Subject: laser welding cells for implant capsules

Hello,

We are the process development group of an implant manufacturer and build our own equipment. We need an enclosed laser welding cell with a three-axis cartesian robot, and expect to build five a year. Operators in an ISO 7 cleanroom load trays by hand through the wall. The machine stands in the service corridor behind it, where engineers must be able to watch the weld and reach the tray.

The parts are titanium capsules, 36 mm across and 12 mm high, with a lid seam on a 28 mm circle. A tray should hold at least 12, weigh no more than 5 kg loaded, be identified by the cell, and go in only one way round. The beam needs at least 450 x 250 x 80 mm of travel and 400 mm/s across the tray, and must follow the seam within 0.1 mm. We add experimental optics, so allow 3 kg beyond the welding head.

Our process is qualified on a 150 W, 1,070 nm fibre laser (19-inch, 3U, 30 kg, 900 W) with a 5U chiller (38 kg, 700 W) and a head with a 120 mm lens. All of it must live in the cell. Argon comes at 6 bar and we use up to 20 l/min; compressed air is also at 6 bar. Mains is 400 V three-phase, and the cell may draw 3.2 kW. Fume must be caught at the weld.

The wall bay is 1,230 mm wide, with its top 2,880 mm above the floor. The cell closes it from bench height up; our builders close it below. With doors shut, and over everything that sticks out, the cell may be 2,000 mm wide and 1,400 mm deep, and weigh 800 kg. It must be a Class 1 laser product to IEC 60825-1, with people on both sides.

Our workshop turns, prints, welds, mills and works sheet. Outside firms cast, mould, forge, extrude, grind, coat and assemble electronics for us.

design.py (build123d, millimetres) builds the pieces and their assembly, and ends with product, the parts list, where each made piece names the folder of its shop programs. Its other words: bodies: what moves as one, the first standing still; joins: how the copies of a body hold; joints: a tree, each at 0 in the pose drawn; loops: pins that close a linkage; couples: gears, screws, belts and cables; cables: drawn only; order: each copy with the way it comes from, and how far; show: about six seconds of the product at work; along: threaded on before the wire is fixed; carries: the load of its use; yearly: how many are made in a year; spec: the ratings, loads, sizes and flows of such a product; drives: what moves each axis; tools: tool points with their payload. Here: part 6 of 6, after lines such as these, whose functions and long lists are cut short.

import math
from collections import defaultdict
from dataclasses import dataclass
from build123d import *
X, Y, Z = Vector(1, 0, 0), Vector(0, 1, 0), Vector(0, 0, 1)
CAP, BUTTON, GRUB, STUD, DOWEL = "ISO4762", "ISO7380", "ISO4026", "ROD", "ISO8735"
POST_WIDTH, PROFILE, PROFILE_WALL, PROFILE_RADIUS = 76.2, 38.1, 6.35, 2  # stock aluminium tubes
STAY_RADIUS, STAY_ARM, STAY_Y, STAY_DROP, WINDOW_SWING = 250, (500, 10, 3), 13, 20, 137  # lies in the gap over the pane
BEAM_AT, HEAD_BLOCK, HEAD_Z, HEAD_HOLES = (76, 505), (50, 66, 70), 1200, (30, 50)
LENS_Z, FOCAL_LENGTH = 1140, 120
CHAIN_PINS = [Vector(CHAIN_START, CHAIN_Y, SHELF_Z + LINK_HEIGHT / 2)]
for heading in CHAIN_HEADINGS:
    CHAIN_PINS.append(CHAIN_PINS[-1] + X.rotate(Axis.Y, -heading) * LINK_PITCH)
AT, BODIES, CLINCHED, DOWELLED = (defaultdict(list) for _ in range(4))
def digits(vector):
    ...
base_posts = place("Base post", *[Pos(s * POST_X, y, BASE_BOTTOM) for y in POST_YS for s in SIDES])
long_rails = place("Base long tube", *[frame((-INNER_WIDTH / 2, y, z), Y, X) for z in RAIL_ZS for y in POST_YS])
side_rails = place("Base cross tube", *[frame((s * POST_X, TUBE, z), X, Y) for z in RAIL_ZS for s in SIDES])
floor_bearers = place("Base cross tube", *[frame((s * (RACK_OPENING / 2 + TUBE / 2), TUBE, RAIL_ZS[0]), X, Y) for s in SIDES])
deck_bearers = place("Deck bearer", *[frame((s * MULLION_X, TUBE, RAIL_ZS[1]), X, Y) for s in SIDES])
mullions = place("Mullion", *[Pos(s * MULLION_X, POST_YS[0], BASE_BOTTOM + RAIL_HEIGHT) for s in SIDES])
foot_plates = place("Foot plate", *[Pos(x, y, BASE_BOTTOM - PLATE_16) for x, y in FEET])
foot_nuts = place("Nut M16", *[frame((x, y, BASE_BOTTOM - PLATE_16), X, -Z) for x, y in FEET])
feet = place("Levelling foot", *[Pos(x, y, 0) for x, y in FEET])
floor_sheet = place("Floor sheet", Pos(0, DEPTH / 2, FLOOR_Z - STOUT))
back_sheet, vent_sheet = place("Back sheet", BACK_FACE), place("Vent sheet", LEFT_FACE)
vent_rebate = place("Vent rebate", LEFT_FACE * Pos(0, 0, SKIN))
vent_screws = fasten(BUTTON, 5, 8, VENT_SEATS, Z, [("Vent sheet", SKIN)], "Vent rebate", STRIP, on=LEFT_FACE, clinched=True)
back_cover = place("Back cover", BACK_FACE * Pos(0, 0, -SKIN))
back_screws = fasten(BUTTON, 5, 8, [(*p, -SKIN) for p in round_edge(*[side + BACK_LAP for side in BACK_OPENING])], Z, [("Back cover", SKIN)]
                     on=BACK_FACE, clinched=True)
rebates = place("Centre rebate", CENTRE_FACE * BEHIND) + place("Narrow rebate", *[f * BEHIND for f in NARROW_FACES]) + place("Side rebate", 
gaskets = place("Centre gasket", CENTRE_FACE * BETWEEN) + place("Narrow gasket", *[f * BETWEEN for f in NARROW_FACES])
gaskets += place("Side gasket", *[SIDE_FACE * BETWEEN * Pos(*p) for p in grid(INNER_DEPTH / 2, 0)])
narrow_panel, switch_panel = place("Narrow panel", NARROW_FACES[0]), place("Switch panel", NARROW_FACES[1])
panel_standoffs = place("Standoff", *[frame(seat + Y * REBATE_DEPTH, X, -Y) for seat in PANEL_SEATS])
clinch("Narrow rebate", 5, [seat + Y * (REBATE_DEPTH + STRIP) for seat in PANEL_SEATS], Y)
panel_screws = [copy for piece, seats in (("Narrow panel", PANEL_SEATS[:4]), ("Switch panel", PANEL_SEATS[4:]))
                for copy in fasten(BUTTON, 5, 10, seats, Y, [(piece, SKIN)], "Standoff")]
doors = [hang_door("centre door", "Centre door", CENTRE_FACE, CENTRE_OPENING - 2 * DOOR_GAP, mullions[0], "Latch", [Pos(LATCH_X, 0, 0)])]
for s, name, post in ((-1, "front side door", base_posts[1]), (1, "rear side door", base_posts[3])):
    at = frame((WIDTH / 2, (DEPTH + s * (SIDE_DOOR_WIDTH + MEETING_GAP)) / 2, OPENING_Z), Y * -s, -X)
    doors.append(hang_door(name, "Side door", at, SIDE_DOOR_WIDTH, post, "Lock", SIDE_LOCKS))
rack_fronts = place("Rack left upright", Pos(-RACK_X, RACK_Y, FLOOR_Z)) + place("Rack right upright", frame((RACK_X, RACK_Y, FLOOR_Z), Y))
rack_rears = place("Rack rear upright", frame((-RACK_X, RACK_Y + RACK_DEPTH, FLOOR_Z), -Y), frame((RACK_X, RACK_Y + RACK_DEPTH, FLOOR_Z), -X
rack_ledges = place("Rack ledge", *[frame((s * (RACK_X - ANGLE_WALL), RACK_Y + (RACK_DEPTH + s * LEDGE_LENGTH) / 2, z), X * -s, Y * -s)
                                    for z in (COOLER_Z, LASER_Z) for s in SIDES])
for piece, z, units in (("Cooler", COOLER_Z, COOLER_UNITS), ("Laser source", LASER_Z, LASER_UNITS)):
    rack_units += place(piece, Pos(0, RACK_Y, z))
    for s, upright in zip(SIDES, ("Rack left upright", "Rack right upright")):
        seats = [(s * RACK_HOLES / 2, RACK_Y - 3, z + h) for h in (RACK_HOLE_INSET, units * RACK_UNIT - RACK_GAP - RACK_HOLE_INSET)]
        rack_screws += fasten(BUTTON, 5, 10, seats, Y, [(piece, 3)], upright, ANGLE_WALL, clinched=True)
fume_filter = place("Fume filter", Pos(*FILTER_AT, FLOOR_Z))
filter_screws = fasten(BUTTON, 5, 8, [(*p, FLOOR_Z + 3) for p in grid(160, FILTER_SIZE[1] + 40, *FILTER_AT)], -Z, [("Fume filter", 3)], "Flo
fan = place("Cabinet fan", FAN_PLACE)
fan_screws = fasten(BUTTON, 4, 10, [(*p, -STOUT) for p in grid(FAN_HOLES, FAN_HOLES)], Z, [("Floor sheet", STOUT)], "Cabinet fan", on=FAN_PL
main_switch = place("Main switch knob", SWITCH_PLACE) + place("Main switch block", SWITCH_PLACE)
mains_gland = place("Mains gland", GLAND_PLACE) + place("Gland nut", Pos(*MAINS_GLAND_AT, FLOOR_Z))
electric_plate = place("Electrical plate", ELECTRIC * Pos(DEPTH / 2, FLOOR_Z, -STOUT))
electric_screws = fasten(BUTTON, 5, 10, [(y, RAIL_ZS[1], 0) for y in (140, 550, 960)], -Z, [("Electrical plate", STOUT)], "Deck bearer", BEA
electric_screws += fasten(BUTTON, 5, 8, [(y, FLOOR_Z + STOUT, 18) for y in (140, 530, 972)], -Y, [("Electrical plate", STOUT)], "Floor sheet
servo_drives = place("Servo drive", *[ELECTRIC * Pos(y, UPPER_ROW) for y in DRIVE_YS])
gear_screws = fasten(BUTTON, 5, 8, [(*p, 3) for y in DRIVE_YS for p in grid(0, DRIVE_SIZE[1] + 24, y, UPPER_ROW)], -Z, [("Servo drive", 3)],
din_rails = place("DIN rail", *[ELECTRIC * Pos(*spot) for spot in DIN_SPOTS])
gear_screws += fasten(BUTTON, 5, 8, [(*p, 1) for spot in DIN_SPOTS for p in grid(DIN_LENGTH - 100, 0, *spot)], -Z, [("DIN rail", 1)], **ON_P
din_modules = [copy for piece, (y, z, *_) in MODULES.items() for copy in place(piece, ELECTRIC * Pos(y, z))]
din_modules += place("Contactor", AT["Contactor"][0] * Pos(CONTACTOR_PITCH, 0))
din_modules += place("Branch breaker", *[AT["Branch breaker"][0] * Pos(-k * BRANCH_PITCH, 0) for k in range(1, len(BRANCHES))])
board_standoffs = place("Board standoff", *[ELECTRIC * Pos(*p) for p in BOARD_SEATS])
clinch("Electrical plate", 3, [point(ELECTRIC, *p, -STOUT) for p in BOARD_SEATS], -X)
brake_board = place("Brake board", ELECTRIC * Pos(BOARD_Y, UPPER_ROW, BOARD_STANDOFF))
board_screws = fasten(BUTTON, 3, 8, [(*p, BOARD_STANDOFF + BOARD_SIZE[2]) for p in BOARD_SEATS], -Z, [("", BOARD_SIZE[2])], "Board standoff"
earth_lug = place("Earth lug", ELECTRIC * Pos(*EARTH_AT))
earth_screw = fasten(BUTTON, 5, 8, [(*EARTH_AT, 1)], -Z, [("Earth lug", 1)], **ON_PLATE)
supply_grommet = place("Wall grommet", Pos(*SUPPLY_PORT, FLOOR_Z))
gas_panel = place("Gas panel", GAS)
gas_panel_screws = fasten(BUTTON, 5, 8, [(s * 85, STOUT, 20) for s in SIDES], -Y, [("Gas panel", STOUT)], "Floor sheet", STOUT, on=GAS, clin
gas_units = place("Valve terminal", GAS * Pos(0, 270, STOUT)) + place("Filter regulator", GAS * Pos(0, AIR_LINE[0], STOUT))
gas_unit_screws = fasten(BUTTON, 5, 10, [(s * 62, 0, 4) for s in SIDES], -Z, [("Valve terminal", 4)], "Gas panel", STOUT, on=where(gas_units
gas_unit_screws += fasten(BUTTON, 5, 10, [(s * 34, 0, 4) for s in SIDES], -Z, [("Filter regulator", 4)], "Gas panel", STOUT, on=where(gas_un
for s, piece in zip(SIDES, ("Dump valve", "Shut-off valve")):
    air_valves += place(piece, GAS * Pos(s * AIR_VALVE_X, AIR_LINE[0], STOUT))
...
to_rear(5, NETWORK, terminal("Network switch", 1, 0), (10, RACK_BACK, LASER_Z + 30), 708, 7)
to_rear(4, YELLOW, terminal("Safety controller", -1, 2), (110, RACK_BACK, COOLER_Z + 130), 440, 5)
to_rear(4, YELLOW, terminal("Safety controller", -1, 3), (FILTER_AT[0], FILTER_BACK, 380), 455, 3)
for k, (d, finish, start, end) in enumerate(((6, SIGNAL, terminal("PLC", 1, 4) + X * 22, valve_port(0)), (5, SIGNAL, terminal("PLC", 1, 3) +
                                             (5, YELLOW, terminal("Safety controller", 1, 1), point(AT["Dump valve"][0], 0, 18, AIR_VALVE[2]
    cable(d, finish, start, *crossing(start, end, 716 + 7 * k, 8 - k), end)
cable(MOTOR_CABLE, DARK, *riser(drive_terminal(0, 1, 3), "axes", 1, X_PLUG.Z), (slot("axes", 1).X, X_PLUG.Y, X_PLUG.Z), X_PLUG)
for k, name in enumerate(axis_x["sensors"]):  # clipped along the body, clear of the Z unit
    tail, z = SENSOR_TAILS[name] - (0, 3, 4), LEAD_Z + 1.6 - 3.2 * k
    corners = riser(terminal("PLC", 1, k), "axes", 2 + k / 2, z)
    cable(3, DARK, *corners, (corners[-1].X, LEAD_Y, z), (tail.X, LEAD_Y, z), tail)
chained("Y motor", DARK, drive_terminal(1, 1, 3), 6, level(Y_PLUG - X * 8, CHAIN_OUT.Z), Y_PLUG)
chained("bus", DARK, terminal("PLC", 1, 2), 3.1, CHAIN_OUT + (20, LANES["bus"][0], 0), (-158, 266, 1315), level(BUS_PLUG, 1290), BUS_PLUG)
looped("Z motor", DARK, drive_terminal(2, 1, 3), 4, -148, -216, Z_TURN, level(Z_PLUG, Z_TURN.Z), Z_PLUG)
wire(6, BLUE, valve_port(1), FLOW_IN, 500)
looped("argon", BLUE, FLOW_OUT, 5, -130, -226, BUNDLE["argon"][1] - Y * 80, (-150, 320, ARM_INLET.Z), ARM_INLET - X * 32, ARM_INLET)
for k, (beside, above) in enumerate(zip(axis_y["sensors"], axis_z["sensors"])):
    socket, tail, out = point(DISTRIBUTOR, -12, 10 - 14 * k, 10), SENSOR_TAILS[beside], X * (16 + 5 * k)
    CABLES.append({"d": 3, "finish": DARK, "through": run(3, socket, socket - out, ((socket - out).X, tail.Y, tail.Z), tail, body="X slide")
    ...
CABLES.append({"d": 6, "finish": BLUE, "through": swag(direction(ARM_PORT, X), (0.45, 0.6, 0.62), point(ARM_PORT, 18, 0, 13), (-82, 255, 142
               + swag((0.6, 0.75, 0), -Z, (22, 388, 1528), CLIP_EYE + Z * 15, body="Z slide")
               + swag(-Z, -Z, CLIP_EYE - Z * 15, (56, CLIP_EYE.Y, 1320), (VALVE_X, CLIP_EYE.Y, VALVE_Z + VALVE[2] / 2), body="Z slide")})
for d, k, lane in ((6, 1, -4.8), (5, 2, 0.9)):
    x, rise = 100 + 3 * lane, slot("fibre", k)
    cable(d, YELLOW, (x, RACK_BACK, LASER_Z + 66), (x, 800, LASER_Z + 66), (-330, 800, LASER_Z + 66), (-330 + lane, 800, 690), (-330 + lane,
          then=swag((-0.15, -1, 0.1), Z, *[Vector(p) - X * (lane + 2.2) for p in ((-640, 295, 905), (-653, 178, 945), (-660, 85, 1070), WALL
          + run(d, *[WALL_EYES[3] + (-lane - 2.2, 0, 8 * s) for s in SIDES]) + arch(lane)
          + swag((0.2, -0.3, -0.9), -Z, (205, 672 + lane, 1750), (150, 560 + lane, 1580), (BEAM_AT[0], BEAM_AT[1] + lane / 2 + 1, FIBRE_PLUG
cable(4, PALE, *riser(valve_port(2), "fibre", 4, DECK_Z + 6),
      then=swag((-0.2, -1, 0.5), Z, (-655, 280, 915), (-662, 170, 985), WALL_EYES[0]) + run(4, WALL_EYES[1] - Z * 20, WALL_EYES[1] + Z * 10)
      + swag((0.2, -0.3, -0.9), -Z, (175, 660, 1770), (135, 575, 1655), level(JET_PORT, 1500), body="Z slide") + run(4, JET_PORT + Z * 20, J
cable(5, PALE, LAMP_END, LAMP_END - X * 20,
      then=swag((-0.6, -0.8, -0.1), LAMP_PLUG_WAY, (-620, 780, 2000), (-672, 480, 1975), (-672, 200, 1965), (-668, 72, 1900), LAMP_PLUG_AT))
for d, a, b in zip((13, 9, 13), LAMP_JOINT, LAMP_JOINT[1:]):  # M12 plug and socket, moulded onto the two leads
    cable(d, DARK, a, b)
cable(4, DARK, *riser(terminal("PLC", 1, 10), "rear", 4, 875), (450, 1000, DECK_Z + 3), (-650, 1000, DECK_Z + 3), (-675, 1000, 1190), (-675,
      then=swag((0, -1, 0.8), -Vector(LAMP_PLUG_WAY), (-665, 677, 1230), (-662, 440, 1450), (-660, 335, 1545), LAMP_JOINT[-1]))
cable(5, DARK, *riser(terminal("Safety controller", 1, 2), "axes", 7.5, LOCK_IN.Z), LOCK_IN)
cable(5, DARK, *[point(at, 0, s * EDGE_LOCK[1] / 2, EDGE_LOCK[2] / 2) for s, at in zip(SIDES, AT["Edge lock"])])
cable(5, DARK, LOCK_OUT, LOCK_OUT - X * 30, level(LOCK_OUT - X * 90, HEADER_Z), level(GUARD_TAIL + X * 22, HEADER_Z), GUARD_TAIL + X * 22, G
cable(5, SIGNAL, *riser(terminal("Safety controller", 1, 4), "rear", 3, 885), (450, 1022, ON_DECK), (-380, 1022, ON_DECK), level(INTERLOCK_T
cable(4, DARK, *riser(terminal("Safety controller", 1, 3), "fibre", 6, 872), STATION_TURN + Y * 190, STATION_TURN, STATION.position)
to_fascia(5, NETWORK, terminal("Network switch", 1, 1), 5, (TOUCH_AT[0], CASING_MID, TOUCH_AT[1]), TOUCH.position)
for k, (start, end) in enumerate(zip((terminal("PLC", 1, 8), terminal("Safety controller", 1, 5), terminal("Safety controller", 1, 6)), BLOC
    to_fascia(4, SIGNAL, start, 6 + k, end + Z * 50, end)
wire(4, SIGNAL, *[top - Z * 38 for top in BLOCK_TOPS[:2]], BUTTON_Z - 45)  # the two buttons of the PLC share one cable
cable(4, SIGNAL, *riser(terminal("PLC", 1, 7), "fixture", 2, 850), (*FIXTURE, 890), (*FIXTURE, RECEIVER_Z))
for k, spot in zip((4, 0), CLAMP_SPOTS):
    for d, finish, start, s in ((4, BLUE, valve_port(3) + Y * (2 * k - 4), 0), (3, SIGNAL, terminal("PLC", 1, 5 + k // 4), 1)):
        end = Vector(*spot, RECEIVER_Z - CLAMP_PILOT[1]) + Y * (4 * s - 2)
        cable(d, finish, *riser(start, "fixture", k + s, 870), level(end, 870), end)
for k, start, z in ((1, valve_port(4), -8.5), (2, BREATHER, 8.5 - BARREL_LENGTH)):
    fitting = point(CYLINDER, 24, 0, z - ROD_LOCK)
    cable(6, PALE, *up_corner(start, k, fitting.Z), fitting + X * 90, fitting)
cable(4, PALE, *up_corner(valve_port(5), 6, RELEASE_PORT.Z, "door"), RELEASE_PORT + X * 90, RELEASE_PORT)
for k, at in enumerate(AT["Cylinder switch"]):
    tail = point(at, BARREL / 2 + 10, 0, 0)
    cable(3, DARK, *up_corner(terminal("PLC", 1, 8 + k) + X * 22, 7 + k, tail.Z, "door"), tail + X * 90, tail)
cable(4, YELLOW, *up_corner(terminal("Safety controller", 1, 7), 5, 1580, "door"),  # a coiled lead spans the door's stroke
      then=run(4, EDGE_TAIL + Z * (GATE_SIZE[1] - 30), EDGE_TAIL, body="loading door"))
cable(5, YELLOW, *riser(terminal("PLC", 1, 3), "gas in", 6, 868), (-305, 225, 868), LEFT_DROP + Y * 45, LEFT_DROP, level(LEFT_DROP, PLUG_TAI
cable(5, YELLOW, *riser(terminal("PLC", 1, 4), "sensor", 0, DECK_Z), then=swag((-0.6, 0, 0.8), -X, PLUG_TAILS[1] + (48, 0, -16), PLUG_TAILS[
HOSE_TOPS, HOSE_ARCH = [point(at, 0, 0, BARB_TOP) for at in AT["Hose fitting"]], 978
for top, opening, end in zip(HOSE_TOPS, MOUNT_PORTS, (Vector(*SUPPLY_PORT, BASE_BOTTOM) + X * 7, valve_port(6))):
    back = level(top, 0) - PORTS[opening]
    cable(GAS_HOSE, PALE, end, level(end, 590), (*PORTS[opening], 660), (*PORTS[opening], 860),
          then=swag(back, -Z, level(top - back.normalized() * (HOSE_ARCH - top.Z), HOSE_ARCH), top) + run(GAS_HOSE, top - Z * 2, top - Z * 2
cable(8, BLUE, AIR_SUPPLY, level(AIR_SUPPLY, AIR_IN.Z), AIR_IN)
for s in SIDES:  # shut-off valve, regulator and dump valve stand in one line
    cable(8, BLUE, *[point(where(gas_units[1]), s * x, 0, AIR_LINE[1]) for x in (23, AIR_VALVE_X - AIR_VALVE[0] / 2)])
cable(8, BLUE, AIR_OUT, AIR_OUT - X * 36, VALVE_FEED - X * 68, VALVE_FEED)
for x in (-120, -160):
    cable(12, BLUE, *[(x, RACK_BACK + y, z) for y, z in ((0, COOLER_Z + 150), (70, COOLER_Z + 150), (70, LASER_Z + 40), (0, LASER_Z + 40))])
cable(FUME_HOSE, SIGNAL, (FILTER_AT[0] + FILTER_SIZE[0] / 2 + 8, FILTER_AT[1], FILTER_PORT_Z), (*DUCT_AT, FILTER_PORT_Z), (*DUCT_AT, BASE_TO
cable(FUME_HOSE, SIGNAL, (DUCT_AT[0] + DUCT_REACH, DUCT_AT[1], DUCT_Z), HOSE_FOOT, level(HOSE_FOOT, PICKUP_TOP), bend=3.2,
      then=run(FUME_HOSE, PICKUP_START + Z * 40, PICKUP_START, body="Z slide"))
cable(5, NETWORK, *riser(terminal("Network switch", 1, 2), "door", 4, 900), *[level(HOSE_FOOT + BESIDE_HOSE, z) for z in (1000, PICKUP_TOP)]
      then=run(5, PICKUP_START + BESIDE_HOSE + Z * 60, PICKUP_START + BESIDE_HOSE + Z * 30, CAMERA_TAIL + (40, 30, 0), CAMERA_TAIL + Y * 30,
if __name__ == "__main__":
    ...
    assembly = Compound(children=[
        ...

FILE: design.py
        *copies("Guard switch", make_guard_switch()),  # Guard switch
        *copies("Window armature", make_window_armature()),  # Window armature
        *copies("Rear wall", make_rear_wall()),  # Rear wall
        *copies("Upper panel", make_upper_panel()),  # Upper panel
        *copies("Partition left upright", make_partition_left_upright()),  # Partition left upright
        *copies("Partition upright", make_partition_upright()),  # Partition upright
        *copies("Partition cross tube", make_partition_cross_tube()),  # Partition cross tube
        *copies("Hatch rail", make_hatch_rail()),  # Hatch rail
        *copies("Hatch jamb", make_hatch_jamb()),  # Hatch jamb
        *copies("Hatch brush", make_hatch_brush()),  # Hatch brush
        *copies("Partition shoe", make_partition_shoe()),  # Partition shoe
        *copies("Fascia", make_fascia()),  # Fascia
        *copies("Partition cap", make_partition_cap()),  # Partition cap
        *copies("Post sleeve", make_post_sleeve()),  # Post sleeve
        *copies("Operator plate", make_operator_plate()),  # Operator plate
        *copies("Touch panel", make_touch_panel()),  # Touch panel
        *copies("Emergency stop", make_emergency_stop()),  # Emergency stop
        *copies("Push button", make_push_button()),  # Push button
        *copies("Stop contact block", make_stop_contact_block()),  # Stop contact block
        *copies("Contact block", make_contact_block()),  # Contact block
        *copies("Loading door", make_loading_door()),  # Loading door
        *copies("Linear bush", make_linear_bush()),  # Linear bush
        *copies("Washer M4", make_washer_m4()),  # Washer M4
        *copies("Guide shaft", make_guide_shaft()),  # Guide shaft
        *copies("Holder pad", make_holder_pad()),  # Holder pad
        *copies("Shaft holder", make_shaft_holder()),  # Shaft holder
        *copies("Door cylinder barrel", make_door_cylinder_barrel()),  # Door cylinder barrel
        *copies("Door cylinder rod", make_door_cylinder_rod()),  # Door cylinder rod
        *copies("Cylinder nut", make_cylinder_nut()),  # Cylinder nut
        *copies("Cylinder switch", make_cylinder_switch()),  # Cylinder switch
        *copies("Cylinder bracket", make_cylinder_bracket()),  # Cylinder bracket
        *copies("Door lug", make_door_lug()),  # Door lug
        *copies("Rod nut", make_rod_nut()),  # Rod nut
        *copies("Safety edge", make_safety_edge()),  # Safety edge
        *copies("Door interlock", make_door_interlock()),  # Door interlock
        *copies("Key bracket", make_key_bracket()),  # Key bracket
        *copies("Interlock key", make_interlock_key()),  # Interlock key
        *copies("Earth stud", make_earth_stud()),  # Earth stud
        *copies("Button screw M3x8", make_fastener(BUTTON, 3, 8)),  # Button screw M3x8
        *copies("Button screw M4x8", make_fastener(BUTTON, 4, 8)),  # Button screw M4x8
        *copies("Button screw M4x10", make_fastener(BUTTON, 4, 10)),  # Button screw M4x10
        *copies("Button screw M4x12", make_fastener(BUTTON, 4, 12)),  # Button screw M4x12
        *copies("Button screw M4x14", make_fastener(BUTTON, 4, 14)),  # Button screw M4x14
        *copies("Button screw M4x20", make_fastener(BUTTON, 4, 20)),  # Button screw M4x20
        *copies("Button screw M4x25", make_fastener(BUTTON, 4, 25)),  # Button screw M4x25
        *copies("Button screw M5x8", make_fastener(BUTTON, 5, 8)),  # Button screw M5x8
        *copies("Button screw M5x10", make_fastener(BUTTON, 5, 10)),  # Button screw M5x10
        *copies("Button screw M5x12", make_fastener(BUTTON, 5, 12)),  # Button screw M5x12
        *copies("Button screw M5x16", make_fastener(BUTTON, 5, 16)),  # Button screw M5x16
        *copies("Button screw M5x20", make_fastener(BUTTON, 5, 20)),  # Button screw M5x20
        *copies("Cap screw M3x10", make_fastener(CAP, 3, 10)),  # Cap screw M3x10
        *copies("Cap screw M3x12", make_fastener(CAP, 3, 12)),  # Cap screw M3x12
        *copies("Cap screw M3x25", make_fastener(CAP, 3, 25)),  # Cap screw M3x25
        *copies("Cap screw M4x12", make_fastener(CAP, 4, 12)),  # Cap screw M4x12
        *copies("Cap screw M4x14", make_fastener(CAP, 4, 14)),  # Cap screw M4x14
        *copies("Cap screw M4x16", make_fastener(CAP, 4, 16)),  # Cap screw M4x16
        *copies("Cap screw M4x20", make_fastener(CAP, 4, 20)),  # Cap screw M4x20
        *copies("Cap screw M4x40", make_fastener(CAP, 4, 40)),  # Cap screw M4x40
        *copies("Cap screw M5x16", make_fastener(CAP, 5, 16)),  # Cap screw M5x16
        *copies("Cap screw M5x20", make_fastener(CAP, 5, 20)),  # Cap screw M5x20
        *copies("Cap screw M5x45", make_fastener(CAP, 5, 45)),  # Cap screw M5x45
        *copies("Cap screw M6x12", make_fastener(CAP, 6, 12)),  # Cap screw M6x12
        *copies("Cap screw M6x16", make_fastener(CAP, 6, 16)),  # Cap screw M6x16
        *copies("Cap screw M6x20", make_fastener(CAP, 6, 20)),  # Cap screw M6x20
        *copies("Cap screw M6x25", make_fastener(CAP, 6, 25)),  # Cap screw M6x25
        *copies("Cap screw M6x30", make_fastener(CAP, 6, 30)),  # Cap screw M6x30
        *copies("Cap screw M6x45", make_fastener(CAP, 6, 45)),  # Cap screw M6x45
        *copies("Cap screw M8x25", make_fastener(CAP, 8, 25)),  # Cap screw M8x25
        *copies("Cap screw M8x40", make_fastener(CAP, 8, 40)),  # Cap screw M8x40
        *copies("Cap screw M10x30", make_fastener(CAP, 10, 30)),  # Cap screw M10x30
        *copies("Dowel 6x16", make_fastener(DOWEL, 6, 16)),  # Dowel 6x16
        *copies("Set screw M3x6", make_fastener(GRUB, 3, 6)),  # Set screw M3x6
        *copies("Set screw M6x30", make_fastener(GRUB, 6, 30)),  # Set screw M6x30
        *copies("Stud M10x80", make_fastener(STUD, 10, 80)),  # Stud M10x80
    ])

product = {
    "name": "Enclosed laser welding cell with a three-axis cartesian robot",
    "yearly": 5,
    "pieces": PIECES,
    "bodies": dict(BODIES),
    "joins": JOINS,
    "joints": JOINTS,
    "loops": [{"between": [LINK_BODIES[-1], "X slide"], "at": digits(CHAIN_PINS[-1]), "axis": [0, 1, 0]},
              {"between": ["frame", "door stay"], "type": "slot", "at": digits(STAY_PIVOT + (STAY_ARM[0], 0, PROFILE_WALL / 2)), "axis": [0, 0, 1], "along": [1, 0, 0]}],
    "couples": COUPLES,
    "drives": DRIVES,
    "tools": [{"on": head[0], "at": [*BEAM_AT, LENS_Z], "payload_kg": 3}],  # the beam works one focal length below the lens
    "cables": CABLES,
    "order": ORDER,
    "show": SHOW,
    "carries": [{"on": tray, "newtons": 50}],
    "spec": {"grams": 700000, "volts": 400, "watts": 3200,
             "flows": [{"of": "argon", "bar": 6, "in": digits(HOSE_TOPS[0] - Z * 3), "out": digits(HOSE_TOPS[1] - Z * 3), "bore": 5}]},
}
